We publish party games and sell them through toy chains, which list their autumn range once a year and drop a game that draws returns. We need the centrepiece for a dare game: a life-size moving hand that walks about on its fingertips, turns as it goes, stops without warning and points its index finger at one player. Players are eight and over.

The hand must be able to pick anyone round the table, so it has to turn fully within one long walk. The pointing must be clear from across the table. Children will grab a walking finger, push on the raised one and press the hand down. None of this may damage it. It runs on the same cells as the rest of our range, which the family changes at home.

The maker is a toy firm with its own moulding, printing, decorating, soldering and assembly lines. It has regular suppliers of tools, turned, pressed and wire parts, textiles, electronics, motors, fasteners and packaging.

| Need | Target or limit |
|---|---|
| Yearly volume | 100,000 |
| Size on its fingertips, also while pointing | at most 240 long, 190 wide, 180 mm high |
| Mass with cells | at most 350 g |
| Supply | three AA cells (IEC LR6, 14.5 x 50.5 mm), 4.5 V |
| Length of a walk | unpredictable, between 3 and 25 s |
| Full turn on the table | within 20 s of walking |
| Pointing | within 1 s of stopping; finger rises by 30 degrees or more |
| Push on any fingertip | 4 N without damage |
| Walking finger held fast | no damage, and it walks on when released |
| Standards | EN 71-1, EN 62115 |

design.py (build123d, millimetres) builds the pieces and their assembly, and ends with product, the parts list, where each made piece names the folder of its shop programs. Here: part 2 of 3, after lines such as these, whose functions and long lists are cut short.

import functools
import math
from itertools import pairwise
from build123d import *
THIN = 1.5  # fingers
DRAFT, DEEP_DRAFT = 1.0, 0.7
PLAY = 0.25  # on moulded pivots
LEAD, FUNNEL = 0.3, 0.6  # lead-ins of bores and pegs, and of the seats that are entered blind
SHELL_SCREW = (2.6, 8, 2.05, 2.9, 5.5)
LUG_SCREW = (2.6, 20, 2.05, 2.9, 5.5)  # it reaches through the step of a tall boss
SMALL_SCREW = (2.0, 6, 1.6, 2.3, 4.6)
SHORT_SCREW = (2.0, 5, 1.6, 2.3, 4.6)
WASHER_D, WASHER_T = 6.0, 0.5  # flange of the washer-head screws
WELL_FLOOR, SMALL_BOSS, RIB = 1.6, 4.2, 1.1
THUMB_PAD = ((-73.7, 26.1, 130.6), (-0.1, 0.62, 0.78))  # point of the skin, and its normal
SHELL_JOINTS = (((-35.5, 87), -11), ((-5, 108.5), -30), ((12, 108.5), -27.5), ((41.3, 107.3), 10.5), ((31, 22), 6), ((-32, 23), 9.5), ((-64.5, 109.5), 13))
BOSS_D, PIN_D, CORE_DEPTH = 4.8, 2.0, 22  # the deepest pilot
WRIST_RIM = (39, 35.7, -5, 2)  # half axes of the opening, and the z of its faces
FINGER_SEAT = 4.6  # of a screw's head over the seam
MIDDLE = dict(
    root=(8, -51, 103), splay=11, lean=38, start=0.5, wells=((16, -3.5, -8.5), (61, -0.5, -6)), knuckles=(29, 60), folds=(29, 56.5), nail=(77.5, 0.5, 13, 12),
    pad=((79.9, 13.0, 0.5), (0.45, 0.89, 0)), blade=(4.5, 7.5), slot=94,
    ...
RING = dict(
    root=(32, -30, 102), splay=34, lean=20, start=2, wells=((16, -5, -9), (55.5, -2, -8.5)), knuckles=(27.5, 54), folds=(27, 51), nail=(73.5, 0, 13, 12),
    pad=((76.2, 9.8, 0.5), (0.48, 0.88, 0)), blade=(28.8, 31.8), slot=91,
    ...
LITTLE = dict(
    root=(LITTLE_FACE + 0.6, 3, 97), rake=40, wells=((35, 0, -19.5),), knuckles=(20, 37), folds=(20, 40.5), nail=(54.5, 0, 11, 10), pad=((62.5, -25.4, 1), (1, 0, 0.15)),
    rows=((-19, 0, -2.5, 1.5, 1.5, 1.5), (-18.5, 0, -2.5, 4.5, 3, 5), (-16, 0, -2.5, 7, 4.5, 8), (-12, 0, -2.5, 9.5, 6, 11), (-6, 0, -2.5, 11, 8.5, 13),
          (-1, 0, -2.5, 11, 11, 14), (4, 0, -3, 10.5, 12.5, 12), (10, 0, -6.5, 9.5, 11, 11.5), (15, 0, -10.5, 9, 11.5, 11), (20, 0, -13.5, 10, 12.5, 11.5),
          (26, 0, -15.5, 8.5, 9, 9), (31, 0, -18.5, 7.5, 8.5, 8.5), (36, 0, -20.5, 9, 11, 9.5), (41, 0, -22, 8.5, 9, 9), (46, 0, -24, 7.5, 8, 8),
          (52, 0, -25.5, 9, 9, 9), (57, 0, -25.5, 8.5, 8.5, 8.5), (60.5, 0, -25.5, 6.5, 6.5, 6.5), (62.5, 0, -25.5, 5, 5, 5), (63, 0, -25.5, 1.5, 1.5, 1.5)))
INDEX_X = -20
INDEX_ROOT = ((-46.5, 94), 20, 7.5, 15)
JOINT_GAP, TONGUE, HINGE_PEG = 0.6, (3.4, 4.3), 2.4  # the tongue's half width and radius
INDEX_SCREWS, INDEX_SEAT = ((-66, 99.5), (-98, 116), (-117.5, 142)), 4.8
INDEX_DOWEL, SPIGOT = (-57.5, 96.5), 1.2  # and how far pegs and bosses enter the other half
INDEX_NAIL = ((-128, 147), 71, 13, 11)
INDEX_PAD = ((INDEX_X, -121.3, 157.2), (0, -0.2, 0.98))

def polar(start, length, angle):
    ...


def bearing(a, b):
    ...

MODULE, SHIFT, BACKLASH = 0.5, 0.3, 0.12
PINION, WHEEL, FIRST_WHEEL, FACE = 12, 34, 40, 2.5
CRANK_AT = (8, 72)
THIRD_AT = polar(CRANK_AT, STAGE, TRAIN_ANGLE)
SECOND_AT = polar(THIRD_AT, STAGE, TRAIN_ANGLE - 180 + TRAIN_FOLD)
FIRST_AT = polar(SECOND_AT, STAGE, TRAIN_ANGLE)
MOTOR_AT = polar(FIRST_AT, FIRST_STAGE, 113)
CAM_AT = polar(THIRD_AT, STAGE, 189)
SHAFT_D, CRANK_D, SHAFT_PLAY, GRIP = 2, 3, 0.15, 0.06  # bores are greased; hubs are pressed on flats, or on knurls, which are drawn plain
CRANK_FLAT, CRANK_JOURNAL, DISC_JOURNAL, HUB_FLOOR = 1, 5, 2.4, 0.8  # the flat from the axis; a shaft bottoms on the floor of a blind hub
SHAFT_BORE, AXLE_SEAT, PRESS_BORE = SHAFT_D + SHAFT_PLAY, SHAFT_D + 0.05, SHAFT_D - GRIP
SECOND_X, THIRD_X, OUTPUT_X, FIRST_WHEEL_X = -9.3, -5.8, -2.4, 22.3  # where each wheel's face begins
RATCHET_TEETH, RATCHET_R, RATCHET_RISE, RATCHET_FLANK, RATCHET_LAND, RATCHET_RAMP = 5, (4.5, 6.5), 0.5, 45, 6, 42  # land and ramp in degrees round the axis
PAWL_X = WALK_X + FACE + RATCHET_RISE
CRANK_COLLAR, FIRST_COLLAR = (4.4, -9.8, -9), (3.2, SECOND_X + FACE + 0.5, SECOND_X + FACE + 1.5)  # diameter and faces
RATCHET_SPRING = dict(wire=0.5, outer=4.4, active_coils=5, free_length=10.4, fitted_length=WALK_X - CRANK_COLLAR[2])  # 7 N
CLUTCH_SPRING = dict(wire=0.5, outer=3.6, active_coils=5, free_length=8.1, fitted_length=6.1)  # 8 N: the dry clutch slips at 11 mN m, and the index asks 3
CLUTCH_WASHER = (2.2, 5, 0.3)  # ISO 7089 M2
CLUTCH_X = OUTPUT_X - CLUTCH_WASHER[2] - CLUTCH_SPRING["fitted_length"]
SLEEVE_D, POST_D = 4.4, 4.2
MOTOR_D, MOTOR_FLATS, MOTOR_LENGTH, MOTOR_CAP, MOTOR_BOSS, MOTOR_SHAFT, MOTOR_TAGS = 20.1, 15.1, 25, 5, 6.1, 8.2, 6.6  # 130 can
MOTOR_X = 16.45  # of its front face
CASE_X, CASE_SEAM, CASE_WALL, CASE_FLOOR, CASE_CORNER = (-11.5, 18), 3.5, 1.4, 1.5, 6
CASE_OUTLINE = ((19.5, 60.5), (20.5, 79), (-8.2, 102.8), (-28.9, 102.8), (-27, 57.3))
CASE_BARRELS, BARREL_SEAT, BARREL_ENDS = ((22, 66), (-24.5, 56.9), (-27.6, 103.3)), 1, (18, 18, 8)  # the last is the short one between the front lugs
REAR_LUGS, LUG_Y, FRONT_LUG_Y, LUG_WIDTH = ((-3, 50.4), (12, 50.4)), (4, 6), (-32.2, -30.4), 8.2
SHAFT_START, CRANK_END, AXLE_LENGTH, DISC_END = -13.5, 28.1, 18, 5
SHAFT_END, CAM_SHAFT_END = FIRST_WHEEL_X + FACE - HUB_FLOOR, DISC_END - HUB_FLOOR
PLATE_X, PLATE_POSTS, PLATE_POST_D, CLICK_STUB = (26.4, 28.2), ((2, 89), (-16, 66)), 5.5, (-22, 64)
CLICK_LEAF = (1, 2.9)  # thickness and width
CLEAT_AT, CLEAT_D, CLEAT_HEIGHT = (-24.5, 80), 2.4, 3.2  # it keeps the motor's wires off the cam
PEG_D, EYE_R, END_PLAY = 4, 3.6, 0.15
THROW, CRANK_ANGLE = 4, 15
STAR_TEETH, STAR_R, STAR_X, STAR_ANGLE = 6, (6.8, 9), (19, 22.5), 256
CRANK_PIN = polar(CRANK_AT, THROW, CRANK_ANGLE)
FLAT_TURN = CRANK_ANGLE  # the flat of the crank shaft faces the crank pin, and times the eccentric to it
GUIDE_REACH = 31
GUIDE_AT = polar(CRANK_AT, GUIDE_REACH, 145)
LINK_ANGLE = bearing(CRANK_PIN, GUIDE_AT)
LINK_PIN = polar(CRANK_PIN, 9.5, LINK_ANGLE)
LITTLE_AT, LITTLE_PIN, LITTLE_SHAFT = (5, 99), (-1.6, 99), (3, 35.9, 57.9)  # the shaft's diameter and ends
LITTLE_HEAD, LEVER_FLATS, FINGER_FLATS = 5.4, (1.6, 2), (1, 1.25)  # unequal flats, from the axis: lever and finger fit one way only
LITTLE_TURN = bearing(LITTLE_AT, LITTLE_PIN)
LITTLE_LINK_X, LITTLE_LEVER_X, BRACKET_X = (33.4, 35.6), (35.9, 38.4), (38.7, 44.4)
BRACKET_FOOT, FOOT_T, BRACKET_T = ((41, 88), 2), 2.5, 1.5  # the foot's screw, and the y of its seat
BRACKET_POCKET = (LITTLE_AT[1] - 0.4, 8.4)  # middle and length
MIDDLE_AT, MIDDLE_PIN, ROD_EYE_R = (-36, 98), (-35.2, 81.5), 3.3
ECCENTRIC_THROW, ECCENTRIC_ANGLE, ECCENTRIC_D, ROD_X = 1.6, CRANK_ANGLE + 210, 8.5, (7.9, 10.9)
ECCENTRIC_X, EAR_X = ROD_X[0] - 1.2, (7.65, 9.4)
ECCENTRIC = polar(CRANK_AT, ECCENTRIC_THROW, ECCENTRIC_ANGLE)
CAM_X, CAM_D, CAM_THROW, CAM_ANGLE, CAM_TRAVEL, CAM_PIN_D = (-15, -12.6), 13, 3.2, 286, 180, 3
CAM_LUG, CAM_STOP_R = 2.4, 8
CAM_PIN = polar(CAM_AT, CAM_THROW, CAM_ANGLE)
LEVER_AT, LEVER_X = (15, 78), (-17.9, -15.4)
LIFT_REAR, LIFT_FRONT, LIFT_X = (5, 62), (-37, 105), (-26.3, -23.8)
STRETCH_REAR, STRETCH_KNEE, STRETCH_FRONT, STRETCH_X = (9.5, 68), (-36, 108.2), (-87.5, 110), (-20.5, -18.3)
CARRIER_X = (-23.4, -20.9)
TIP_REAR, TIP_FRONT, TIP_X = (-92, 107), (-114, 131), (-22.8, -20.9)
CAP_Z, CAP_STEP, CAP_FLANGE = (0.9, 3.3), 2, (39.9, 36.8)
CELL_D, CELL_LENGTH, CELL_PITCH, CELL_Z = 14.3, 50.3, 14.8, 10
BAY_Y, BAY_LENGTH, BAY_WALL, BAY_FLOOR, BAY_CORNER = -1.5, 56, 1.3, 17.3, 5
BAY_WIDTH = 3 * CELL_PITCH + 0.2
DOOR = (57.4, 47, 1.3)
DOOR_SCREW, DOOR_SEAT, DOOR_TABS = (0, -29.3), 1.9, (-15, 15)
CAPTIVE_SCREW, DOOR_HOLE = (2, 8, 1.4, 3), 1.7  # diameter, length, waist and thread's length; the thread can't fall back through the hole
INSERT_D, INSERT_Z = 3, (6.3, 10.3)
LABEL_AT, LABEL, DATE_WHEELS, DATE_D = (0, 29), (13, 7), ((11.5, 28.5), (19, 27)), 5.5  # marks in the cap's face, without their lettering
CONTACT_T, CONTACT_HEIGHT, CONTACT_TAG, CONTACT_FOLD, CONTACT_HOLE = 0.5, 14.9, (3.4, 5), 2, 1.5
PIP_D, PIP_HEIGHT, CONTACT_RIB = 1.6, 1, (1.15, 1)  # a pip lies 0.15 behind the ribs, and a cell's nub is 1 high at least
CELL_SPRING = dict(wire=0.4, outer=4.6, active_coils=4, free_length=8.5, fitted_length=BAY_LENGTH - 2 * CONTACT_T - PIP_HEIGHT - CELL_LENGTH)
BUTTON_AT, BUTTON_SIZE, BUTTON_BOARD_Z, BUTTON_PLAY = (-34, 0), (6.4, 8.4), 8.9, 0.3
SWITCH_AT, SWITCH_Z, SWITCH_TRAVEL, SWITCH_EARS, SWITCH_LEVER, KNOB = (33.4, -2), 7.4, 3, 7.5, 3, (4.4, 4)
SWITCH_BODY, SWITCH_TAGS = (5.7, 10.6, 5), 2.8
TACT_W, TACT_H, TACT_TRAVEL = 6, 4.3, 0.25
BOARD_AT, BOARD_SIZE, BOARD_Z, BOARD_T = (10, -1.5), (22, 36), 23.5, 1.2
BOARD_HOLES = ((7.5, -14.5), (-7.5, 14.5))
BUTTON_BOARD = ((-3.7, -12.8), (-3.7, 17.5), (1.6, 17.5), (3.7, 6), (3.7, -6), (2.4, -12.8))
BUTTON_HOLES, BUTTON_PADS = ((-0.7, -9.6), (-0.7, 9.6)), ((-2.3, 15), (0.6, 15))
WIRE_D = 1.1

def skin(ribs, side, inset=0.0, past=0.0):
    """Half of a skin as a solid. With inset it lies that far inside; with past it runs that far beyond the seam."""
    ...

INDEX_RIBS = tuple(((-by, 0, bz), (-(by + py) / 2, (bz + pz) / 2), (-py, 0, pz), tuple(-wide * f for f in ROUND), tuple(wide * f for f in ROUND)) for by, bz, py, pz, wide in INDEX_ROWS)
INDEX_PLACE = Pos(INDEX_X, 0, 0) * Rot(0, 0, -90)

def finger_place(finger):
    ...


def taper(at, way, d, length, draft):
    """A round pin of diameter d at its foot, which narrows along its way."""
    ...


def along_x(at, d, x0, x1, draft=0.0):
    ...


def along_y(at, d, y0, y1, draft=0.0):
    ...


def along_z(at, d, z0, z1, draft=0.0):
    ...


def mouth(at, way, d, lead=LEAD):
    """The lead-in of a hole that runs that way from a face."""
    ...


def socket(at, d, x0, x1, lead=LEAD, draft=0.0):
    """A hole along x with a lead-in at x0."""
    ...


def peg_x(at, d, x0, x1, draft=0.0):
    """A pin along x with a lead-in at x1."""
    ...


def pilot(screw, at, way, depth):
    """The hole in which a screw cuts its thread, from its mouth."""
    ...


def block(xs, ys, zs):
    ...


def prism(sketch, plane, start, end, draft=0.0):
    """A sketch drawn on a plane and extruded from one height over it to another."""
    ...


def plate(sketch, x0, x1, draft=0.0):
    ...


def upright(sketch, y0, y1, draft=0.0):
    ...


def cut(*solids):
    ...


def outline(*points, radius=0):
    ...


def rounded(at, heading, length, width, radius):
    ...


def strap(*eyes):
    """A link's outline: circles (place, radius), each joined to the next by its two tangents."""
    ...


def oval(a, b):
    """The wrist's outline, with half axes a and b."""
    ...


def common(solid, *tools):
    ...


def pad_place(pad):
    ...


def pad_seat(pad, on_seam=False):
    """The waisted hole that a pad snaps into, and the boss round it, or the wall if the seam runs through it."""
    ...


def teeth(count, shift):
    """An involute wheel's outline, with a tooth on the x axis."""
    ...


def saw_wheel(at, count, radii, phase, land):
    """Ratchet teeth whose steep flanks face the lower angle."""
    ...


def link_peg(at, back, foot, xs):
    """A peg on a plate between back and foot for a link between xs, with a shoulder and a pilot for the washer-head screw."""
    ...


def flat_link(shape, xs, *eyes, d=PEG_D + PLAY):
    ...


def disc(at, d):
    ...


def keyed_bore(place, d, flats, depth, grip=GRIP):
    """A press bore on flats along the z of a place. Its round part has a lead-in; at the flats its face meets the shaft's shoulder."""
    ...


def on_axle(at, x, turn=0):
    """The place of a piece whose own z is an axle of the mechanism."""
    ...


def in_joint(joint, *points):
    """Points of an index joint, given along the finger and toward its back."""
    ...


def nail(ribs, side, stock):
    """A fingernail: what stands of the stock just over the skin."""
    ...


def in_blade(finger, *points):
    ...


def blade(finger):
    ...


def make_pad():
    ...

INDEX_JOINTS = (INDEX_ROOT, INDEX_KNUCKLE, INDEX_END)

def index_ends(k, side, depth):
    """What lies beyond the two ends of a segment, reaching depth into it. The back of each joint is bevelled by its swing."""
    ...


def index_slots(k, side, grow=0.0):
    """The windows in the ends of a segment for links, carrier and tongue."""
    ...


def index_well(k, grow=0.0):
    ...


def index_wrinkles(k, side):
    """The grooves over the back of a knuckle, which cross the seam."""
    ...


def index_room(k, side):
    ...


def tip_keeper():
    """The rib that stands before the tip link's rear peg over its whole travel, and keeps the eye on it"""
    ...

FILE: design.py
def index_half(k, side):
    """The halves are located twice: the link's peg enters the post that faces it, and the screw's boss enters its well."""
    joint, screw, far, meet = INDEX_JOINTS[k], INDEX_SCREWS[k], INDEX_X + side * 20, INDEX_X + INDEX_SEAT - 1.9
    peg, xs = ((INDEX_DOWEL, CARRIER_X), (STRETCH_FRONT, STRETCH_X), (TIP_FRONT, TIP_X))[k]
    shoulder = xs[side > 0] + side * (0.15 if k else 0)
    posts = [along_x(screw, SMALL_SCREW[4] + 2, meet - SPIGOT, far, -0.5) if side > 0 else along_x(screw, SMALL_BOSS, meet, far, -0.5), along_x(peg, HINGE_PEG + 2, shoulder, far, -0.5)]
    if (k, side) == (1, -1):
        posts += tip_keeper()
    if k < 2:
        posts.append(along_x(INDEX_JOINTS[k + 1][0], HINGE_PEG + 2, INDEX_X + side * (TONGUE[0] + 0.15), far, -0.5))
    with BuildPart() as half:
        add(INDEX_PLACE * skin(INDEX_RIBS, side))
        cut(index_ends(k, side, 0))
        if k == 2:
            at, heading, length, width = INDEX_NAIL
            face = Plane((INDEX_X, *at), x_dir=(1, 0, 0), z_dir=(0, *polar((0, 0), 1, 270 - heading)))
            stock = common(prism(rounded((0, 0), 0, width, length, 4), face, -5, 5)[0], block((INDEX_X, far), (-150, 0), (100, 180)))[0]
            add(INDEX_PLACE * nail(INDEX_RIBS, side, INDEX_PLACE.inverse() * stock))
        if k > 0:
            cut(index_wrinkles(k, side))
        cut(index_room(k, side))
        cut(index_slots(k, side))
        add(common(INDEX_PLACE * skin(INDEX_RIBS, side, THIN * 0.6, 8), *posts))
        if side == (1 if k == 1 else -1):
            add(peg_x(peg, HINGE_PEG, shoulder + side, xs[side < 0] - side * (SPIGOT + 0.3)))
        else:
            cut(socket(peg, HINGE_PEG + 0.08, shoulder, shoulder + side * (SPIGOT + 0.8)))
        if k < 2:
            add(peg_x(INDEX_JOINTS[k + 1][0], HINGE_PEG, INDEX_X + side * (TONGUE[0] + 1), INDEX_X + side * 0.5))
        if k > 0:
            root = outline(*in_joint(joint, (0, -TONGUE[1]), (joint[2] + 1, -TONGUE[1]), (joint[2] + 1, TONGUE[1] - 1), (0, TONGUE[1])))
            add([*plate(root, INDEX_X, INDEX_X + side * TONGUE[0], 0.6), along_x(joint[0], 2 * TONGUE[1] + 0.1, INDEX_X, INDEX_X + side * TONGUE[0], 0.6)])
            cut(along_x(joint[0], HINGE_PEG + PLAY, INDEX_X - 5, INDEX_X + 5))
        if side > 0:
            cut(index_well(k), along_x(screw, SMALL_SCREW[3], INDEX_X, INDEX_X + INDEX_SEAT + 1), socket(screw, SMALL_BOSS + 0.1, meet - SPIGOT, meet))
        else:
            cut(pilot(SMALL_SCREW, (meet, *screw), (-1, 0, 0), 7))
        if k == 2:
            cut(pad_seat(INDEX_PAD)[0])
    return half.part


def make_index_base_inner():
    return index_half(0, 1)


def make_index_base_outer():
    return index_half(0, -1)


def make_index_middle_inner():
    return index_half(1, 1)


def make_index_middle_outer():
    return index_half(1, -1)


def make_index_tip_inner():
    return index_half(2, 1)


def make_index_tip_outer():
    return index_half(2, -1)


# ---- Gearbox case: side -1 is the half toward the thumb
def motor_outline(at, shrink=0.0):
    return disc(at, MOTOR_D - shrink) & rounded(at, 0, MOTOR_D + 2, MOTOR_FLATS - shrink, 0)


def case_room(side):
    floor = CASE_X[side > 0] - side * CASE_FLOOR
    with BuildSketch() as inside:
        add(outline(*CASE_OUTLINE, radius=CASE_CORNER))
        offset(amount=-CASE_WALL)
    with BuildPart() as room:
        add(plate(inside.sketch, CASE_SEAM - side, floor, 0.5))
        cut(plate(rounded((MOTOR_AT[0] - 2, MOTOR_AT[1] + 2), 0, MOTOR_D + 6.4, MOTOR_FLATS + 6.4, 6), floor, floor - side * 6, 0.5))
        if side < 0:  # the end cap bears on a ledge round the window
            add([*plate(motor_outline(MOTOR_AT, 0.6), floor + 7, MOTOR_X - MOTOR_LENGTH - 0.05, DRAFT), along_x(SECOND_AT, MODULE * (WHEEL + 4), floor + 7, floor, DRAFT)])
            for (y, z), size in (((-2.5, 2.6), (10.4, 5)), ((3.6, 5), (6, 6.6))):  # room for the first pinion
                add(plate(rounded((FIRST_AT[0] + y, FIRST_AT[1] + z), 0, *size, 0), floor + 7, floor, DRAFT))
        else:
            add(plate(motor_outline(MOTOR_AT, -0.6), floor - 7, floor, 1.5))
    return room.part


def case_lugs(side):
    """The screwed lug at the wrist end and the fork over a front boss of the back shell."""
    rear, (front, _) = REAR_LUGS[side > 0], SHELL_JOINTS[1 + (side > 0)]
    lug = plate(rounded((sum(LUG_Y) / 2, rear[1] + 3), 0, LUG_Y[1] - LUG_Y[0] + 0.02 * abs(CASE_X[side > 0] - rear[0]) - 0.06, 14, 0), CASE_X[side > 0], rear[0] - side * LUG_WIDTH / 2, 0.5)[0]
    fork = rounded((front[0], front[1] - 3), 0, LUG_WIDTH, 10, 1) - strap((front, BOSS_D / 2 + 0.15), ((front[0], front[1] + 5), BOSS_D / 2 + 0.2))
    (y0, y1), z = FRONT_LUG_Y, front[1] - 7
    foot = outline((y0 - 0.1, z), (y0 - 0.1, z - 6), (y1 + 3, z - 6), (y1 + 3, z - 4.2), (y1 + 0.1, z - 4.2), (y1 + 0.1, z))
    return [lug.cut(along_y(rear, SHELL_SCREW[3], 0, 10)), *upright(fork, y0, y1), *plate(foot, CASE_X[side > 0], front[0] - side * LUG_WIDTH / 2, 0.5)]


def barrel_wells():
    return [along_x(at, SMALL_SCREW[4], BARREL_SEAT, CASE_X[0] - 1, -0.5) for at in CASE_BARRELS[:2]]


def cam_stops():
    spread = math.degrees(math.asin(CAM_LUG / CAM_STOP_R))
    return [polar(CAM_AT, CAM_STOP_R, angle) for angle in (CAM_TRAVEL / 2 + spread, -CAM_TRAVEL / 2 - spread)]


def make_thumb_case():
    outer, floor = CASE_X[0], CASE_X[0] + CASE_FLOOR
    seats = ((CRANK_AT, SHAFT_BORE, floor), (FIRST_AT, SHAFT_BORE, floor), (SECOND_AT, AXLE_SEAT, SECOND_X - 0.2), (THIRD_AT, AXLE_SEAT, THIRD_X - 0.2))
    with BuildPart() as case:
        add(plate(outline(*CASE_OUTLINE, radius=CASE_CORNER), outer, CASE_SEAM, 0.5))
        cut(case_room(-1), plate(rounded(MOTOR_AT, 0, 16.4, 10, 3), outer - 1, floor + 3), plate(rounded(MOTOR_AT, 0, 4.6, MOTOR_FLATS + 0.4, 0), outer - 1, floor + 7, -DRAFT))
        add([along_x(at, 7, outer, CASE_SEAM, 0.5) for at in CASE_BARRELS[:2]] + [along_x(CASE_BARRELS[2], 5.8, BARREL_SEAT, CASE_SEAM)] + case_lugs(-1))
        add(plate(strap(((-29, 90), 1.5), ((-33, 93), 5), (INDEX_ROOT[0], 3.2)) + strap(((-33, 95), 3), (MIDDLE_AT, 3.2)), outer, floor + 0.5))
        for root, peg, end in (((-28, MIDDLE_AT[1]), MIDDLE_AT, CASE_SEAM), ((-27.5, 95), INDEX_ROOT[0], LEVER_X[0])):  # webs that stiffen the two long pegs
            add(plate(strap((root, 0.8), (polar(peg, 2.2, 0), 0.8)), outer, end, 0.5))
        add([along_x(polar(CLEAT_AT, (CLEAT_D + WIRE_D) / 2, way), CLEAT_D, outer, outer - CLEAT_HEIGHT, DRAFT) for way in (0, 180)])
        add([along_x(at, POST_D + 0.2, outer, SHAFT_START - 1.2, DRAFT) for at, _, _ in seats] + [along_x(CAM_AT, 7, outer, CAM_X[1] + END_PLAY)])
        add([along_x(SECOND_AT, POST_D, floor, SECOND_X - 0.2), along_x(THIRD_AT, POST_D, floor, THIRD_X - 0.2, DRAFT)])
        add([along_x(at, CAM_LUG, outer, CAM_X[0] + 0.6) for at in cam_stops()])
        link_peg(LEVER_AT, floor, outer, LEVER_X)
        link_peg(INDEX_ROOT[0], floor + 0.5, outer, CARRIER_X)
        shoulder = MIDDLE["blade"][0] - END_PLAY  # the middle finger's peg ends in the ear of the other half
        add([along_x(MIDDLE_AT, PEG_D + 1.2, shoulder, floor + 0.5, -DRAFT), peg_x(MIDDLE_AT, PEG_D + 0.04, shoulder, EAR_X[1], 0.5)])
        cut(along_x(MIDDLE_AT, 2.6, outer, shoulder - 1.5, DRAFT))
        cut([s for at, d, x in seats for s in (along_x(at, d, SHAFT_START - 0.2, 0, -0.5), mouth((x, *at), (-1, 0, 0), d, LEAD + 0.1))], along_x(CAM_AT, SLEEVE_D + PLAY, outer - 2, 0))
        cut(barrel_wells(), [s for at in CASE_BARRELS for s in (along_x(at, SMALL_SCREW[3], 0, CASE_SEAM), *socket(at, 3.7, CASE_SEAM, CASE_SEAM - 1.1))])
    return case.part


def make_little_case():
    """Its seats are funnelled, and the wide boss of the crank keeps the middle rod on its eccentric."""
    outer, floor, thrust = CASE_X[1], CASE_X[1] - CASE_FLOOR, ROD_X[1] + 0.4
    posts = ((SECOND_AT, AXLE_SEAT, SECOND_X + 6.6, SHAFT_START + AXLE_LENGTH), (THIRD_AT, AXLE_SEAT, THIRD_X + 6.6, SHAFT_START + AXLE_LENGTH),
             (CAM_AT, DISC_JOURNAL + SHAFT_PLAY, DISC_END + 0.2, DISC_END + 3))
    with BuildPart() as case:
        add(plate(outline(*CASE_OUTLINE, radius=CASE_CORNER), outer, CASE_SEAM, 0.5))
        cut(case_room(1), plate(rounded((-28, MIDDLE_PIN[1] - 1), 0, 6, 8.4, 0), CASE_SEAM - 1, thrust, 0.5))
        add([along_x(at, 5.2, x, CASE_SEAM, DRAFT) for at, x in zip(CASE_BARRELS, BARREL_ENDS)] + [along_x(at, 3.6, CASE_SEAM, CASE_SEAM - 1) for at in CASE_BARRELS] + case_lugs(1))
        add(plate(disc(MIDDLE_AT, 6.8) + rounded((MIDDLE_AT[0] + 2.5, MIDDLE_AT[1] + 0.4), 0, 5, 5.4, 0), *EAR_X))
        add([along_x(at, d + 2.15, x, floor, -DEEP_DRAFT) for at, d, x, _ in posts] + [along_x(CRANK_AT, 9.4, floor, thrust, DRAFT), along_x(FIRST_AT, 6.6, floor, floor - 2.5)])
        add([along_x(at, PLATE_POST_D, outer, PLATE_X[0], DRAFT) for at in PLATE_POSTS] + [along_x(CRANK_AT, 8, outer, STAR_X[0] - END_PLAY), along_x(PLATE_POSTS[1], PLATE_POST_D + 1.4, outer, STAR_X[0])])
        add(peg_x(CLICK_STUB, 2, outer, STAR_X[0] + 3, DRAFT))
        cut([s for at, d, x, end in posts for s in (along_x(at, d, end + 0.3, x, -DEEP_DRAFT), mouth((x, *at), (1, 0, 0), d, FUNNEL))], socket(MIDDLE_AT, PEG_D + 0.1, *EAR_X, FUNNEL))
        for at, d, x, lead in ((CRANK_AT, CRANK_JOURNAL, thrust, FUNNEL), (FIRST_AT, SHAFT_D, floor - 2.5, 1.6)):
            cut(along_x(at, d + SHAFT_PLAY, outer + 1, 0, -0.5), mouth((x, *at), (1, 0, 0), d + SHAFT_PLAY, lead))
        cut(socket(MOTOR_AT, MOTOR_BOSS + 0.1, floor, outer + 1, FUNNEL), [pilot(SMALL_SCREW, (CASE_SEAM - 1, *at), (1, 0, 0), BARREL_ENDS[2] - CASE_SEAM + 1) for at in CASE_BARRELS],
            [along_x(at, 2.6, outer, BARREL_ENDS[2] + 1.2, DRAFT) for at in CASE_BARRELS[:2]])
        cut([pilot(SMALL_SCREW, (PLATE_X[0], *at), (-1, 0, 0), 7.5) for at in PLATE_POSTS])
    return case.part


# ---- Gears, each along its own z
def spur(count, start, end):
    add(prism(teeth(count, SHIFT if count == PINION else -SHIFT), Plane.XY, start, end))


def bore(d, start, end):
    """A bore with a lead-in at its start, where the shaft enters."""
    cut(along_z((0, 0), d, start, end), mouth((0, 0, start), (0, 0, end - start), d))


def ratchet_teeth(face, way):
    """Teeth that stand on a face toward way. Those of the other way fit between them, steep flank on steep flank."""
    flank = math.degrees(2 * RATCHET_RISE / math.tan(math.radians(RATCHET_FLANK)) / sum(RATCHET_R))
    top = RATCHET_RISE - 0.05
    course = [(flank * (0.5 - high / RATCHET_RISE), high) for high in (-0.1, top)]
    course += [(course[1][0] - RATCHET_LAND - k * RATCHET_RAMP / 3, top - k * (top + 0.05) / 3) for k in range(4)]
    near, far = RATCHET_R
    rims = [Wire.make_polygon([(*polar((0, 0), r, way * angle), face + way * z) for r, z in ((near, -0.5), (far, -0.5), (far, high), (near, high))]) for angle, high in course]
    with PolarLocations(0, RATCHET_TEETH):
        add(Solid.make_loft(rims, ruled=True))


def make_motor_pinion():
    with BuildPart() as pinion:
        Cylinder(7.5, 3, align=(Align.CENTER, Align.CENTER, Align.MIN))
        cut(prism(disc((0, 0), 12.4) - disc((0, 0), 5), Plane.XY, 0, 1.5))
        spur(PINION, 3, 6.9)
        bore(PRESS_BORE, 0, 6.9 - HUB_FLOOR)
    return pinion.part


def make_first_wheel():
    with BuildPart() as wheel:
        spur(FIRST_WHEEL, 0, FACE)
        add(along_z((0, 0), 5, 0, CASE_X[1] + 0.3 - FIRST_WHEEL_X, DRAFT))
        bore(PRESS_BORE, CASE_X[1] + 0.3 - FIRST_WHEEL_X, FACE - HUB_FLOOR)
    return wheel.part


def make_first_pinion():
    with BuildPart() as pinion:
        spur(PINION, 0, FACE + 1)
        bore(PRESS_BORE, FACE + 1, 0)
    return pinion.part


def make_compound_gear():
    with BuildPart() as gear:
        spur(WHEEL, 0, FACE)
        spur(PINION, FACE, 6.4)
        bore(SHAFT_BORE, 0, 6.4)
    return gear.part


def make_walk_gear():
    """It is loose on the crank shaft, and its spring holds its face teeth in those of the pawl hub."""
    with BuildPart() as gear:
        spur(WHEEL, 0, FACE)
        ratchet_teeth(FACE, 1)
        bore(CRANK_D + SHAFT_PLAY, 0, FACE)
    return gear.part


def make_pawl_hub():
    with BuildPart() as hub:
        add([along_z((0, 0), 2 * RATCHET_R[1] + 1, 0, 1.8), along_z((0, 0), 7, 1.8, ECCENTRIC_X - PAWL_X, DRAFT)])
        ratchet_teeth(0, -1)
        cut(keyed_bore(Location(), CRANK_D, [CRANK_FLAT], ECCENTRIC_X - PAWL_X))
    return hub.part


def make_eccentric():
    """Its sleeve is the crank's journal in the case, and the stop for the star wheel."""
    lag, face, end = ECCENTRIC_ANGLE - FLAT_TURN, ROD_X[1] + 0.2 - ECCENTRIC_X, STAR_X[0] - ECCENTRIC_X
    centre = polar((0, 0), ECCENTRIC_THROW, lag)
    with BuildPart() as eccentric:
        add([along_z(centre, ECCENTRIC_D + 2, 0, 1), along_z(centre, ECCENTRIC_D, 1, face, 0.5), along_z((0, 0), CRANK_JOURNAL, face, end, 0.5)])
        chamfer(eccentric.edges().sort_by(Axis.Z)[-1], LEAD)
        cut(along_z(polar((0, 0), ECCENTRIC_THROW + 2.2, lag), 2, face, 1.2, DRAFT), keyed_bore(Location(), CRANK_D, [CRANK_FLAT], end))
    return eccentric.part


def make_cam_gear():
    with BuildPart() as gear:
        spur(WHEEL, 0, FACE)
        bore(SHAFT_BORE, 0, FACE)
    return gear.part


def make_clutch_disc():
    """It is pressed on until the shaft bottoms, which sets the spring's length; its spigot runs in the case."""
    end, r = DISC_END - OUTPUT_X - FACE, DISC_JOURNAL / 2
    with BuildPart() as clutch:
        with BuildSketch(Plane.XZ):
            Polygon((0, 0.3), (4.5, 0.3), (4.5, 0), (6, 0), (6, 1.7), (2.5, 1.7), (2.45, end), (r, end), (r, end + 3 - LEAD), (r - LEAD, end + 3), (0, end + 3), align=None)
        revolve(axis=Axis.Z)
        bore(PRESS_BORE, 0.3, end - HUB_FLOOR)
    return clutch.part


def make_cam():
    thick, turn = CAM_X[1] - CAM_X[0], CAM_TRAVEL / 2 - CAM_ANGLE
    with BuildPart() as cam:
        add(prism(disc((0, 0), CAM_D) + rounded(polar((0, 0), CAM_STOP_R - 1.5, turn), turn, 4.4, CAM_LUG, 0), Plane.XY, 0, thick))
        add([along_z((0, 0), SLEEVE_D, thick, CLUTCH_X - CAM_X[0], DRAFT), along_z((CAM_THROW, 0), CAM_PIN_D, 0, LEVER_X[0] - CAM_X[0])])
        chamfer([cam.faces().sort_by(Axis.Z)[k].edge() for k in (0, -1)], LEAD)
        bore(PRESS_BORE, CLUTCH_X - CAM_X[0], HUB_FLOOR)
    return cam.part


def make_star_wheel():
    with BuildPart() as star:
        add(plate(saw_wheel(CRANK_AT, STAR_TEETH, STAR_R, STAR_ANGLE, 12), *STAR_X, 0.5))
        add(along_x(CRANK_AT, 6.2, STAR_X[1], CRANK_END, DRAFT))
        link_peg(CRANK_PIN, STAR_X[0], STAR_X[1], RING["blade"])
        cut(keyed_bore(on_axle(CRANK_AT, STAR_X[0], FLAT_TURN), CRANK_D, [CRANK_FLAT], RING["blade"][0] - STAR_X[0]))
    return star.part


def make_click():
    """Its long leaf keeps the crank from turning back while the finger points. A tooth strains it by 0.6%."""
    post, tip, (thick, wide) = PLATE_POSTS[1], polar(CRANK_AT, STAR_R[1] - 0.7, STAR_ANGLE - 2), CLICK_LEAF
    way, length = bearing(post, tip), math.dist(post, tip)
    root = outline(*(polar(polar(post, along, way), side * across / 2, way + 90) for along, across, side in ((3, 3 * thick, 1), (7, thick, 1), (length, thick, 1), (length, thick, -1), (7, thick, -1), (3, 3 * thick, -1))))
    with BuildPart() as click:
        add(plate(root + strap((post, 3.4), (CLICK_STUB, 2.1)), STAR_X[0], STAR_X[0] + wide))
        add(along_x(post, PLATE_POST_D + 2.1, STAR_X[0], PLATE_X[0], 0.5))
        cut(along_x(post, PLATE_POST_D + 0.25, PLATE_X[0], STAR_X[0], 0.5), along_x(CLICK_STUB, 2.1, STAR_X[0] - 1, PLATE_X[0]))
    return click.part


def shaft(length, d=SHAFT_D):
    with BuildPart() as pin:
        Cylinder(d / 2, length, align=(Align.CENTER, Align.CENTER, Align.MIN))
        chamfer(pin.edges().filter_by(GeomType.CIRCLE), LEAD)
    return pin.part


def collared(collar, thin, thick, end, lead):
    """The profile of a shaft from the thumb's side: thin up to its collar, and thick beyond."""
    d, near, far, end = collar[0], *(x - SHAFT_START for x in (*collar[1:], end))
    return [(0, 0), (thin / 2 - LEAD, 0), (thin / 2, LEAD), (thin / 2, near), (d / 2, near), (d / 2, far), (thick / 2, far), (thick / 2, end - lead), (thick / 2 - lead, end), (0, end)]


def turned(profile):
    with BuildSketch(Plane.XZ) as half:
        Polygon(*profile, align=None)
    add(Solid.revolve(half.sketch.face(), 360, Axis.Z))


def cut_flats(d, flats, start, end):
    cut([block((way * flat, way * d), (-d, d), (start, end)) for way, flat in zip((1, -1), flats)])


def first_profile():
    return collared(FIRST_COLLAR, SHAFT_D, SHAFT_D, SHAFT_END, LEAD)


def make_first_shaft():
    """The first pinion is pressed up to its collar."""
    with BuildPart() as pin:
        turned(first_profile())
    return pin.part


def crank_profile():
    return collared(CRANK_COLLAR, SHAFT_D, CRANK_D, CRANK_END, FUNNEL)


def make_crank_shaft():
    """The ratchet's spring sits on its collar. Pawl hub, eccentric and star wheel are pressed up its flat, one against the other."""
    with BuildPart() as pin:
        turned(crank_profile())
        cut_flats(CRANK_D, [CRANK_FLAT], PAWL_X - SHAFT_START, CRANK_END - SHAFT_START)
    return pin.part


def make_cam_shaft():
    return shaft(CAM_SHAFT_END - CAM_X[0] - HUB_FLOOR)


def little_profile():
    d, start, end = LITTLE_SHAFT
    head, seat, length = LITTLE_HEAD / 2, LITTLE_LEVER_X[1] - start, end - start
    return [(0, -1), (head, -1), (head, seat - LEAD), (head - LEAD, seat), (d / 2, seat), (d / 2, length - FUNNEL), (d / 2 - FUNNEL, length), (0, length)]


def make_little_shaft():
    """The lever sits on the flats of its head, the finger on those of its tip; each is pressed up to their shoulder. The tip is knurled between its flats."""
    d, start, end = LITTLE_SHAFT
    with BuildPart() as pin:
        turned(little_profile())
        cut_flats(LITTLE_HEAD, LEVER_FLATS, 0, LITTLE_LEVER_X[1] - start)
        cut_flats(d, FINGER_FLATS, LITTLE["root"][0] - start, end - start)
    return pin.part


# ---- Walking linkage
def neck(finger):
    return in_blade(finger, (-4, 3.2))[0], 4.1


def make_guide_plate():
    with BuildPart() as guide:
        corners = (PLATE_POSTS[0], 3.6), (GUIDE_AT, 4.4), (PLATE_POSTS[1], 3.6)
        flat_link(strap(*corners, corners[0]) + outline(*(at for at, _ in corners)), PLATE_X, *PLATE_POSTS, d=SMALL_SCREW[3])
        add(along_x(GUIDE_AT, 8, PLATE_X[1], RING["blade"][0] - END_PLAY))
        add(along_x(FIRST_AT, 2.4, PLATE_X[0], FIRST_WHEEL_X + FACE + 0.2, DRAFT))  # the first shaft's thrust pad
        link_peg(GUIDE_AT, *PLATE_X, RING["blade"])
    return guide.part


def make_ring_link():
    xs, (near, far) = RING["blade"], (polar(CRANK_PIN, GUIDE_REACH + way * (THROW + 0.3), LINK_ANGLE) for way in (-1, 1))
    with BuildPart() as link:
        flat_link(strap((CRANK_PIN, 4.2), (far, 5), neck(RING)), xs, CRANK_PIN)
        cut(plate(strap((near, (PEG_D + PLAY) / 2), (far, (PEG_D + PLAY) / 2)), xs[0] - 1, xs[1] + 1))
        add(blade(RING))
        link_peg(LINK_PIN, *xs, LITTLE_LINK_X)
    return link.part


def make_little_link():
    with BuildPart() as link:
        flat_link(strap((LINK_PIN, 2.6), (LITTLE_PIN, 2.6)) + [disc(at, 2 * EYE_R) for at in (LINK_PIN, LITTLE_PIN)], LITTLE_LINK_X, LINK_PIN, LITTLE_PIN)
    return link.part


def make_little_lever():
    with BuildPart() as lever:
        add(plate(strap((LITTLE_AT, LITTLE_HEAD / 2 + 1.8), (LITTLE_PIN, 3)), *LITTLE_LEVER_X))
        link_peg(LITTLE_PIN, *LITTLE_LEVER_X[::-1], LITTLE_LINK_X)
        cut(keyed_bore(on_axle(LITTLE_AT, LITTLE_LEVER_X[0], LITTLE_TURN), LITTLE_HEAD, LEVER_FLATS, LITTLE_LEVER_X[1] - LITTLE_LEVER_X[0]))
    return lever.part


def make_little_bracket():
    """A frame for the little finger's shaft, screwed down at its foot and notched round the corner boss."""
    (foot, y), (x0, x1), (boss, _), z = BRACKET_FOOT, BRACKET_X, SHELL_JOINTS[3], LITTLE_AT[1]
    middle, top = (x0 + x1) / 2, 2 * LITTLE_AT[0] - y + 0.4
    with BuildPart() as bracket:
        add(upright(rounded((middle, z + 0.3), 0, x1 - x0, 12.6, 0), y, top, 0.5) + upright(strap((foot, 2.7), ((middle, z - 5), 2.7)), y, y + FOOT_T))
        cut(upright(rounded((middle, BRACKET_POCKET[0]), 0, x1 - x0 - 2 * BRACKET_T, BRACKET_POCKET[1], 0), top, y, 0.5), along_y(boss, BOSS_D + 0.5, top, y, DRAFT))
        cut(along_y(foot, SHELL_SCREW[3], y - 1, top), along_x(LITTLE_AT, LITTLE_SHAFT[0] + 0.2, x0 - 1, x1 + 1))
    return bracket.part


def make_middle_carrier():
    xs = MIDDLE["blade"]
    with BuildPart() as carrier:
        flat_link(strap((MIDDLE_PIN, 3), (MIDDLE_AT, 4.6), neck(MIDDLE)), xs, MIDDLE_AT)
        add(blade(MIDDLE))
        link_peg(MIDDLE_PIN, *xs, ROD_X)
    return carrier.part


def make_middle_rod():
    """Cranked to pass between the gear posts and clear of the first shaft; its small eye clears the back shell."""
    with BuildPart() as rod:
        flat_link(disc(ECCENTRIC, ECCENTRIC_D + 2.9) + strap(((2.5, 73.9), 1.7), ((-5, 76.5), 1.7), ((-12, 76), 1.8), (MIDDLE_PIN, 2.4)) + disc(MIDDLE_PIN, 2 * ROD_EYE_R), ROD_X, MIDDLE_PIN)
        cut(along_x(ECCENTRIC, ECCENTRIC_D + PLAY, ROD_X[0] - 1, ROD_X[1] + 1))
    return rod.part


# ---- Pointing linkage
def make_pointing_lever():
    near, far = (polar(LEVER_AT, math.dist(LEVER_AT, CAM_AT) + way * (CAM_THROW + 0.3), bearing(LEVER_AT, CAM_PIN)) for way in (-1, 1))
    with BuildPart() as lever:
        flat_link(strap((LEVER_AT, 3.8), (far, 3.8), (LIFT_REAR, 3.8), (STRETCH_REAR, 3.8), (LEVER_AT, 3.8)) + outline(LEVER_AT, far, LIFT_REAR), LEVER_X, LEVER_AT)
        cut(plate(strap((near, (CAM_PIN_D + PLAY) / 2), (far, (CAM_PIN_D + PLAY) / 2)), LEVER_X[0] - 1, LEVER_X[1] + 1))
        link_peg(STRETCH_REAR, *LEVER_X[::-1], STRETCH_X)
        link_peg(LIFT_REAR, *LEVER_X[::-1], LIFT_X)
    return lever.part


def make_lift_link():
    knee = polar(LIFT_REAR, 12, bearing(LIFT_REAR, LIFT_FRONT))
    with BuildPart() as link:
        flat_link(strap((LIFT_REAR, 4.2), (knee, 2.6), (LIFT_FRONT, 2.2)) + disc(LIFT_FRONT, 2 * EYE_R - 0.4), LIFT_X, LIFT_REAR, LIFT_FRONT)
    return link.part


def make_stretch_link():
    knee = polar(STRETCH_REAR, 12, bearing(STRETCH_REAR, STRETCH_KNEE))
    with BuildPart() as link:
        flat_link(strap((STRETCH_REAR, EYE_R), (knee, 2.4), (STRETCH_KNEE, 1.8), ((-62, 109.8), 1.6), (STRETCH_FRONT, 1.5)) + strap((STRETCH_FRONT, 2.5), (TIP_REAR, 1.9)), STRETCH_X, STRETCH_REAR)
        cut(along_x(STRETCH_FRONT, HINGE_PEG + PLAY, STRETCH_X[0] - 1, STRETCH_X[1] + 1))
        add([along_x(TIP_REAR, HINGE_PEG + 1, STRETCH_X[0], TIP_X[1] + END_PLAY), peg_x(TIP_REAR, HINGE_PEG, STRETCH_X[0], TIP_X[0] - 0.6)])
    return link.part


def make_index_carrier():
    with BuildPart() as carrier:
        flat_link(strap((LIFT_FRONT, 3), (INDEX_ROOT[0], EYE_R), (INDEX_DOWEL, 2.6), (INDEX_SCREWS[0], 3.3)), CARRIER_X, INDEX_ROOT[0])
        cut(along_x(INDEX_DOWEL, HINGE_PEG + 0.15, CARRIER_X[0] - 1, CARRIER_X[1] + 1), along_x(INDEX_SCREWS[0], SMALL_BOSS + 0.3, CARRIER_X[0] - 1, CARRIER_X[1] + 1))
        link_peg(LIFT_FRONT, *CARRIER_X[::-1], LIFT_X)
    return carrier.part


def make_tip_link():
    """Bowed round the screw boss of the middle segment."""
    with BuildPart() as link:
        flat_link(strap((TIP_REAR, 1.2), ((-102, 112.5), 1.2), ((-107, 125), 1.2), (TIP_FRONT, 1.2)) + disc(TIP_REAR, 4.8) + disc(TIP_FRONT, 4.8), TIP_X, TIP_REAR, TIP_FRONT, d=HINGE_PEG + PLAY)
    return link.part


# ---- Wrist cap
def cell_y(k):
    return BAY_Y + (k - 1) * CELL_PITCH

def bay(grow=0.0):
    lean = (BAY_FLOOR - CAP_Z[0]) * math.tan(math.radians(0.5))
    with BuildPart() as box:
        add(prism(rounded((0, BAY_Y), 0, BAY_LENGTH + 2 * (grow + lean), BAY_WIDTH + 2 * (grow + lean), 0), Plane.XY, CAP_Z[0], BAY_FLOOR + grow, 0.5))
        fillet(box.edges().group_by(Axis.Z)[-1].filter_by(Axis.X), BAY_CORNER + grow)
        if grow > 1:
            chamfer(box.edges().group_by(Axis.Z)[-1].filter_by(Axis.Y), 0.7 * grow)
    return box.part


def bay_walls():
    """The box round the bay, its corners bevelled to clear the shells' rib."""
    x, y, bevel = BAY_LENGTH / 2 + BAY_WALL + 2, BAY_WIDTH / 2 + BAY_WALL + 2, 5.1
    plan = outline(*((a * (x - bevel * k), BAY_Y + b * (y - bevel * (1 - k))) for a, b, ks in ((1, 1, (0, 1)), (-1, 1, (1, 0)), (-1, -1, (0, 1)), (1, -1, (1, 0))) for k in ks))
    return common(bay(BAY_WALL), *prism(plan, Plane.XY, CAP_Z[0], BAY_FLOOR + 2, 0.5))[0]


def door_outline(grow=0.0):
    return rounded((0, BAY_Y), 0, DOOR[0] + 2 * grow, DOOR[1] + 2 * grow, 2) + strap((DOOR_SCREW, 3.5 + grow), ((0, BAY_Y - DOOR[1] / 2 + 1), 3.6 + grow))


def button_outline(grow=0.0):
    with BuildSketch() as sketch:
        Ellipse(BUTTON_SIZE[0] / 2 + grow, BUTTON_SIZE[1] / 2 + grow)
    return sketch.sketch


def cap_posts():
    """Place and height of the posts for the main board, the button board and the switch."""
    return [((BOARD_AT[0] + x, BOARD_AT[1] + y), BOARD_Z) for x, y in BOARD_HOLES] + [((BUTTON_AT[0] - x, BUTTON_AT[1] + y), BUTTON_BOARD_Z) for x, y in BUTTON_HOLES] + \
        [((SWITCH_AT[0], SWITCH_AT[1] + way * SWITCH_EARS), SWITCH_Z) for way in (-1, 1)]


def tab_pockets():
    edge = BAY_Y + BAY_WIDTH / 2 + BAY_WALL
    return [block((x - 3.2, x + 3.2), (edge + 0.05, edge + 2.6), (CAP_Z[0] + DOOR[2], CAP_Z[1] + 3)) for x in DOOR_TABS]


def tab_notches():
    edge = BAY_Y + BAY_WIDTH / 2
    return [block((x - 3.2, x + 3.2), (edge - 0.5, edge + BAY_WALL + 0.2), (CAP_Z[0], CAP_Z[1] + 1.5)) for x in DOOR_TABS]


def make_wrist_cap():
    (face, inside), end = CAP_Z, BAY_LENGTH / 2
    with BuildPart() as cap:
        add(prism(oval(WRIST_RIM[0] - 0.2, WRIST_RIM[1] - 0.2), Plane.XY, face, CAP_STEP) + prism(oval(*CAP_FLANGE), Plane.XY, CAP_STEP, inside))
        add([bay_walls(), along_z(DOOR_SCREW, 9.6, inside, inside + 1), along_z(DOOR_SCREW, 2 * INSERT_D, inside, INSERT_Z[1] + 2.5, 0.5)])
        add([along_z(at, SMALL_BOSS, inside if z < BAY_FLOOR else BAY_FLOOR, z, DRAFT) for at, z in cap_posts()])
        cut(bay())
        for way in (-1, 1):  # grooves for the contacts, and ribs between the cells
            for y, long, z in ((BAY_Y - BAY_WIDTH / 2 + 0.7, 2.2, BAY_FLOOR - 1.6), (BAY_Y + BAY_WIDTH / 2 - 0.7, 2.2, BAY_FLOOR - 1.6), (BAY_Y - way * CELL_PITCH / 2, 3.6, BAY_FLOOR)):
                add(prism(rounded((way * (end - CONTACT_RIB[0]), y), 0, CONTACT_RIB[1], long, 0), Plane.XY, z + 0.2, CELL_Z + 1, 0.5))
            add(prism(rounded((way * (end - 0.4), BAY_Y - way * CELL_PITCH / 2), 0, 1.6, 1.2, 0), Plane.XY, BAY_FLOOR, face + DOOR[2], 0.5))
            add(prism(rounded((0, BAY_Y + way * CELL_PITCH / 2), 0, 36, 1.2, 0), Plane.XY, BAY_FLOOR, BAY_FLOOR - 3.6, 0.5))
            cut([block((way * end, way * (end - 1)), [y + k * (CONTACT_TAG[0] / 2 + 0.1) for k in (-1, 1)], (BAY_FLOOR, BAY_FLOOR + 3)) for y in (cell_y(1 - way), BAY_Y + way * CELL_PITCH / 2)])
        cut(prism(door_outline(0.15), Plane.XY, face, face + DOOR[2]), along_z(DOOR_SCREW, 6.8, face, DOOR_SEAT + 1.15), tab_notches(), tab_pockets())
        cut(prism(Pos(*BUTTON_AT) * button_outline(0.15), Plane.XY, 0, inside), prism(rounded(SWITCH_AT, 0, KNOB[0] + 0.4, KNOB[1] + SWITCH_TRAVEL + 0.8, 0), Plane.XY, 0, inside))
        cut(prism(rounded(LABEL_AT, 0, *LABEL, 0.5), Plane.XY, face, face + 0.3))
        cut([s for at in DATE_WHEELS for s in prism(disc(at, DATE_D) - disc(at, DATE_D / 2), Plane.XY, face, face + 0.3)])
        cut([pilot(SMALL_SCREW, (*at, z), (0, 0, -1), 5.4) for at, z in cap_posts()])
        cut(along_z(DOOR_SCREW, INSERT_D + 0.5, face, INSERT_Z[0], DRAFT), along_z(DOOR_SCREW, INSERT_D, INSERT_Z[0], INSERT_Z[1]), along_z(DOOR_SCREW, INSERT_D - 0.6, INSERT_Z[1], INSERT_Z[1] + 1.2))
    return cap.part


def make_battery_door():
    face, edge = CAP_Z[0], BAY_Y + DOOR[1] / 2
    back = face + DOOR[2]
    with BuildPart() as door:
        add(prism(door_outline(), Plane.XY, face, back) + [along_z(DOOR_SCREW, 6.4, back, DOOR_SEAT + 1.15)])
        add([block((x - 3, x + 3), ys, zs) for x in DOOR_TABS for ys, zs in (((edge - 1.4, edge - 0.1), (back, back + 1.2)), ((edge - 0.1, edge + 2), (back + 0.1, back + 1.2)))])
        cut(prism(rounded((0, BAY_Y), 0, DOOR[0] - 5, DOOR[1] - 5, 1.5), Plane.XY, face, face + 0.25))
        cut(along_z(DOOR_SCREW, 4.4, face, DOOR_SEAT), along_z(DOOR_SCREW, DOOR_HOLE, face, back + 2))
    return door.part


def make_start_button():
    top = BUTTON_BOARD_Z - TACT_H - BUTTON_PLAY
    with BuildPart() as button:
        extrude(Plane.XY.offset(0.1) * button_outline(), CAP_Z[1] - 0.1)
        fillet(button.edges().sort_by(Axis.Z)[0], 0.5)
        add(prism(rounded((0, 0), 0, BUTTON_SIZE[0] + 1.2, BUTTON_SIZE[1] + 3, 2.5), Plane.XY, CAP_Z[1], top))
    return button.part


def make_switch_knob():
    """It is captive between the cap and the switch."""
    with BuildPart() as knob:
        add(prism(rounded((0, 0), 0, *KNOB, 0.5), Plane.XY, CAP_Z[1] + 0.1, 0.3) + prism(rounded((0, 0), 0, KNOB[0] + 1.2, KNOB[1] + 3.4, 0.5), Plane.XY, CAP_Z[1] + 0.1, SWITCH_Z - 1))
        cut(prism(rounded((0, 0), 0, SWITCH_LEVER + 0.15, SWITCH_LEVER + 0.15, 0), Plane.XY, SWITCH_Z, SWITCH_Z - SWITCH_LEVER))
    return knob.part


def contact_outline(cells, long):
    """A contact in the flat, with a tag that long; its y runs from the door to the floor of the bay."""
    half, tag, high = (cells * CELL_PITCH - 1.3) / 2, CONTACT_TAG[0], CONTACT_HEIGHT
    top = [(tag / 2, high), (tag / 2, high + long), (-tag / 2, high + long), (-tag / 2, high)]
    return [(-half, 0), (half, 0), (half, high - 3), (half - 4, high), *top, (4 - half, high), (-half, high - 3)]


def contact_holes(cells):
    return [(0, CONTACT_HEIGHT + CONTACT_TAG[1] - 1.8)] if cells == 1 else [(0, CONTACT_HEIGHT / 2)]


def contact_pips(cells):
    """One on each cell's axis: it meets the plus pole, or centres the spring."""
    return [((k - (cells - 1) / 2) * CELL_PITCH, CELL_Z - BAY_FLOOR + CONTACT_HEIGHT) for k in range(cells)]


def contact(cells, long):
    with BuildPart() as strip:
        with BuildSketch():
            Polygon(*contact_outline(cells, long), align=None)
            with Locations(contact_holes(cells)):
                Circle(CONTACT_HOLE / 2, mode=Mode.SUBTRACT)
        extrude(amount=CONTACT_T)
        for z, mode in ((CONTACT_T, Mode.ADD), (0, Mode.SUBTRACT)):
            with Locations([(*at, z) for at in contact_pips(cells)]):
                Cone(PIP_D / 2 + PIP_HEIGHT, PIP_D / 2, PIP_HEIGHT, align=(Align.CENTER, Align.CENTER, Align.MIN), mode=mode)
    return strip.part


def make_end_contact():
    return contact(1, CONTACT_TAG[1])


def make_bridge_contact():
    """Its tag is folded over behind the floor of the bay, and keeps it in."""
    t, rise = CONTACT_T, BAY_WALL - CONTACT_T
    with BuildPart() as strip:
        add(contact(2, rise))
        with BuildSketch(Plane.YZ), Locations((CONTACT_HEIGHT + rise, 2 * t)):
            Circle(2 * t)
            Circle(t, mode=Mode.SUBTRACT)
            Rectangle(2 * t, 2 * t, align=(Align.MIN, Align.MAX), mode=Mode.INTERSECT)
            Polygon((t, 0), (2 * t, 0), (2 * t, CONTACT_FOLD), (t, CONTACT_FOLD), align=None)
        extrude(amount=CONTACT_TAG[0] / 2, both=True)
    return strip.part


def coil(wire, outer, fitted_length, **_):
    with BuildPart() as spring:
        with BuildSketch():
            Circle(outer / 2)
            Circle(outer / 2 - wire, mode=Mode.SUBTRACT)
        extrude(amount=fitted_length)
    return spring.part


def make_cell_spring():
    return coil(**CELL_SPRING)


def make_clutch_spring():
    return coil(**CLUTCH_SPRING)


def make_ratchet_spring():
    return coil(**RATCHET_SPRING)


def bare_board(shape, holes):
    with BuildPart() as board:
        extrude(shape, BOARD_T)
        cut([along_z(at, SMALL_SCREW[3] - 0.1, -1, BOARD_T + 1) for at in holes])
    return board.part


def make_main_board():
    return bare_board(rounded((0, 0), 0, *BOARD_SIZE, 0), BOARD_HOLES)


def make_button_board():
    return bare_board(outline(*BUTTON_BOARD), BUTTON_HOLES)


# ---- Bought parts
def cross_head(d, shank, flange=0.0):
    """A pan-head screw with a cross recess, with or without a washer head. shank is its profile from the tip up."""
    r, high = 0.95 * d - 0.02 * (d > 2), 0.83 * d
    with BuildPart() as screw:
        with BuildSketch(Plane.XZ):
            brim = [(WASHER_D / 2, 0), (WASHER_D / 2, flange), (r, flange)] if flange else [(r, 0)]
            Polygon(*shank, *brim, (r, 0.58 * high), (0.68 * r, high), (0, high), align=None)
        revolve(axis=Axis.Z)
        with Locations((0, 0, high)):
            for turn in (0, 90):
                Box(1.05 * d, 0.22 * d, 0.9 * d, rotation=(0, 0, turn), mode=Mode.SUBTRACT)
    return screw.part


def tapping_screw(d, length, flange=0.0):
    return cross_head(d, [(0, -length), (0.1 * d, -length), (d / 2, 0.8 * d - length), (d / 2, 0)], flange)


def make_door_screw():
    """Captive, as EN 62115 asks: it is wound through the door once, and then hangs in it by its waist."""
    d, length, waist, thread = CAPTIVE_SCREW
    return cross_head(d, [(0, -length), (d / 2 - LEAD, -length), (d / 2, LEAD - length), (d / 2, thread - length), (waist / 2, thread - length), (waist / 2, 0)])


def make_door_insert():
    with BuildPart() as insert:
        add(along_z((0, 0), INSERT_D, 0, INSERT_Z[0] - INSERT_Z[1]))
        cut(along_z((0, 0), CAPTIVE_SCREW[0], 0, INSERT_Z[0] - INSERT_Z[1]))
    return insert.part


def make_clutch_washer():
    hole, outside, thick = CLUTCH_WASHER
    with BuildPart() as washer:
        add(along_z((0, 0), outside, 0, thick))
        cut(along_z((0, 0), hole, 0, thick))
    return washer.part


def make_cell():
    with BuildPart() as cell:
        Cylinder(CELL_D / 2, CELL_LENGTH - 1.2, align=(Align.CENTER, Align.CENTER, Align.MIN))
        chamfer(cell.edges().filter_by(GeomType.CIRCLE), 0.4)
        add(along_z((0, 0), 5.1, 1, CELL_LENGTH))
    return cell.part


def make_motor():
    with BuildPart() as motor:
        extrude(motor_outline((0, 0)), MOTOR_CAP - MOTOR_LENGTH)
        fillet(motor.faces().sort_by(Axis.Z)[-1].edges(), 0.9)
        add(prism(motor_outline((0, 0), 1), Plane.XY, -1, -MOTOR_LENGTH) + [along_z((0, 0), MOTOR_BOSS, -MOTOR_LENGTH - 1.5, 1.6)])
        with Locations((-MOTOR_TAGS, 0, -MOTOR_LENGTH), (MOTOR_TAGS, 0, -MOTOR_LENGTH)):
            Box(0.4, 2, 6)
        cut(along_z((0, 0), SHAFT_D + 0.04, -2.6, 2))
    return motor.part


def make_motor_shaft():
    with BuildPart() as rotor:
        add(along_z((0, 0), SHAFT_D, -2.5, MOTOR_SHAFT))
        chamfer(rotor.edges().sort_by(Axis.Z)[-1], 0.2)
    return rotor.part


def make_capacitor():
    """In the motor's coordinates: one lead lies on a terminal, the other runs along the plastic end cap to the steel can."""
    z, at = -MOTOR_LENGTH - 3.6, (2.6, 2.2)
    with BuildPart() as capacitor:
        add(along_z(at, 5, z - 1.8, z))
        fillet(capacitor.edges().filter_by(GeomType.CIRCLE), 0.7)
        for start, knee, end in (((4, 1.6), (MOTOR_TAGS - 0.43, 0.4), -MOTOR_LENGTH - 1.2), ((2, 3.6), (1.5, MOTOR_FLATS / 2 - 0.2), MOTOR_CAP - MOTOR_LENGTH)):
            add([taper((*start, z - 0.9), (knee[0] - start[0], knee[1] - start[1], 0), 0.45, math.dist(start, knee), 0), along_z(knee, 0.5, z - 1.3, end)])
    return capacitor.part


def make_tact_switch():
    with BuildPart() as body:
        Box(TACT_W, TACT_W, TACT_H - 0.8, align=(Align.CENTER, Align.CENTER, Align.MIN))
        with GridLocations(0, 4.5, 1, 2):
            Box(TACT_W + 3, 0.7, 0.3, align=(Align.CENTER, Align.CENTER, Align.MIN))
        cut(along_z((0, 0), 3.7, TACT_H - 2.1, TACT_H))
    return body.part


def make_tact_plunger():
    with BuildPart() as plunger:
        add(along_z((0, 0), 3.5, TACT_H - 1.6, TACT_H))
    return plunger.part


def make_slide_switch():
    wide, long, high = SWITCH_BODY
    with BuildPart() as case:
        add(prism(rounded((0, 0), 0, wide, long, 0), Plane.XY, 0, high) + prism(rounded((0, 0), 0, wide, 2 * SWITCH_EARS + 4.4, 2), Plane.XY, 0, 0.4))
        with Locations((0, 0, high)), GridLocations(0, SWITCH_TAGS, 1, 3):
            Box(1.5, 0.4, 5)
        cut(prism(rounded((0, 0), 0, SWITCH_LEVER + 0.2, SWITCH_LEVER + SWITCH_TRAVEL, 0), Plane.XY, 0, 2.1), [along_z((0, way * SWITCH_EARS), 2.2, 0, 1) for way in (-1, 1)])
    return case.part


def make_switch_lever():
    with BuildPart() as lever:
        add(prism(rounded((0, 0), 0, SWITCH_LEVER, SWITCH_LEVER, 0), Plane.XY, 2, -SWITCH_LEVER))
    return lever.part


# ---- Places
def meshing(at, count, turn, mate_at, mate_count):
    """The turn at which a gear meshes with its mate."""
    line = bearing(at, mate_at)
    return line + 180 - (0.5 - (line - turn) * count / 360 % 1) * 360 / mate_count


def driven(at, way):
    """The place of a screw whose head bears at a point and faces that way."""
    return Plane(at, z_dir=way).location


def on_peg(at, xs, way):
    return driven((xs[way > 0] + way * END_PLAY, *at), (way, 0, 0))


def on_contact(way, y):
    return Plane((way * BAY_LENGTH / 2, y, BAY_FLOOR - CONTACT_HEIGHT), x_dir=(0, -way, 0), z_dir=(-way, 0, 0)).location


def in_bay(k, way, gap):
    """From the contact at that end of cell k, toward the other end."""
    return driven((way * (BAY_LENGTH / 2 - CONTACT_T - gap), cell_y(k), CELL_Z), (-way, 0, 0))


THIRD_TURN = meshing(CRANK_AT, WHEEL, FLAT_TURN, THIRD_AT, PINION)
CAM_GEAR_TURN = meshing(THIRD_AT, PINION, THIRD_TURN, CAM_AT, WHEEL)
SECOND_TURN = meshing(THIRD_AT, WHEEL, THIRD_TURN, SECOND_AT, PINION)
FIRST_TURN = meshing(SECOND_AT, WHEEL, SECOND_TURN, FIRST_AT, PINION)
MOTOR_TURN = meshing(FIRST_AT, FIRST_WHEEL, FIRST_TURN, MOTOR_AT, PINION)
WALKERS = (MIDDLE, RING, LITTLE)
MINUS_ENDS = (-1, 1, -1)
BUTTON_BOARD_PLACE = Pos(*BUTTON_AT, BUTTON_BOARD_Z + BOARD_T) * Rot(0, 180, 0)
KNOB_AT = (SWITCH_AT[0], SWITCH_AT[1] - SWITCH_TRAVEL / 2)

if __name__ == "__main__":
    shell_screw, lug_screw, small_screw, short_screw = (tapping_screw(*size[:2]) for size in (SHELL_SCREW, LUG_SCREW, SMALL_SCREW, SHORT_SCREW))
    washer_screw = tapping_screw(*SHORT_SCREW[:2], WASHER_T)
    pad, compound_gear, axle, capacitor, cell = make_pad(), make_compound_gear(), shaft(AXLE_LENGTH), make_capacitor(), make_cell()
    end_contact, bridge_contact, cell_spring = make_end_contact(), make_bridge_contact(), make_cell_spring()
    pad_places = [pad_place(THUMB_PAD), pad_place(INDEX_PAD), *(finger_place(f) * pad_place(f["pad"]) for f in WALKERS)]
    shell_screws = [driven((x, y + WELL_FLOOR, z), (0, 1, 0)) for (x, z), y in SHELL_JOINTS]
    finger_screws = [finger_place(f) * driven((x, y + FINGER_SEAT, z), (0, 1, 0)) for f in WALKERS for x, z, y in f["wells"]] + [driven((INDEX_X + INDEX_SEAT, *at), (1, 0, 0)) for at in INDEX_SCREWS]
    gearbox_screws = [driven((BARREL_SEAT, *at), (-1, 0, 0)) for at in CASE_BARRELS] + [driven((PLATE_X[1], *at), (1, 0, 0)) for at in PLATE_POSTS]
    board_screws, switch_screws = ([Pos(*at, z + thick) for at, z in posts] for posts, thick in ((cap_posts()[:4], BOARD_T), (cap_posts()[4:], 0.4)))
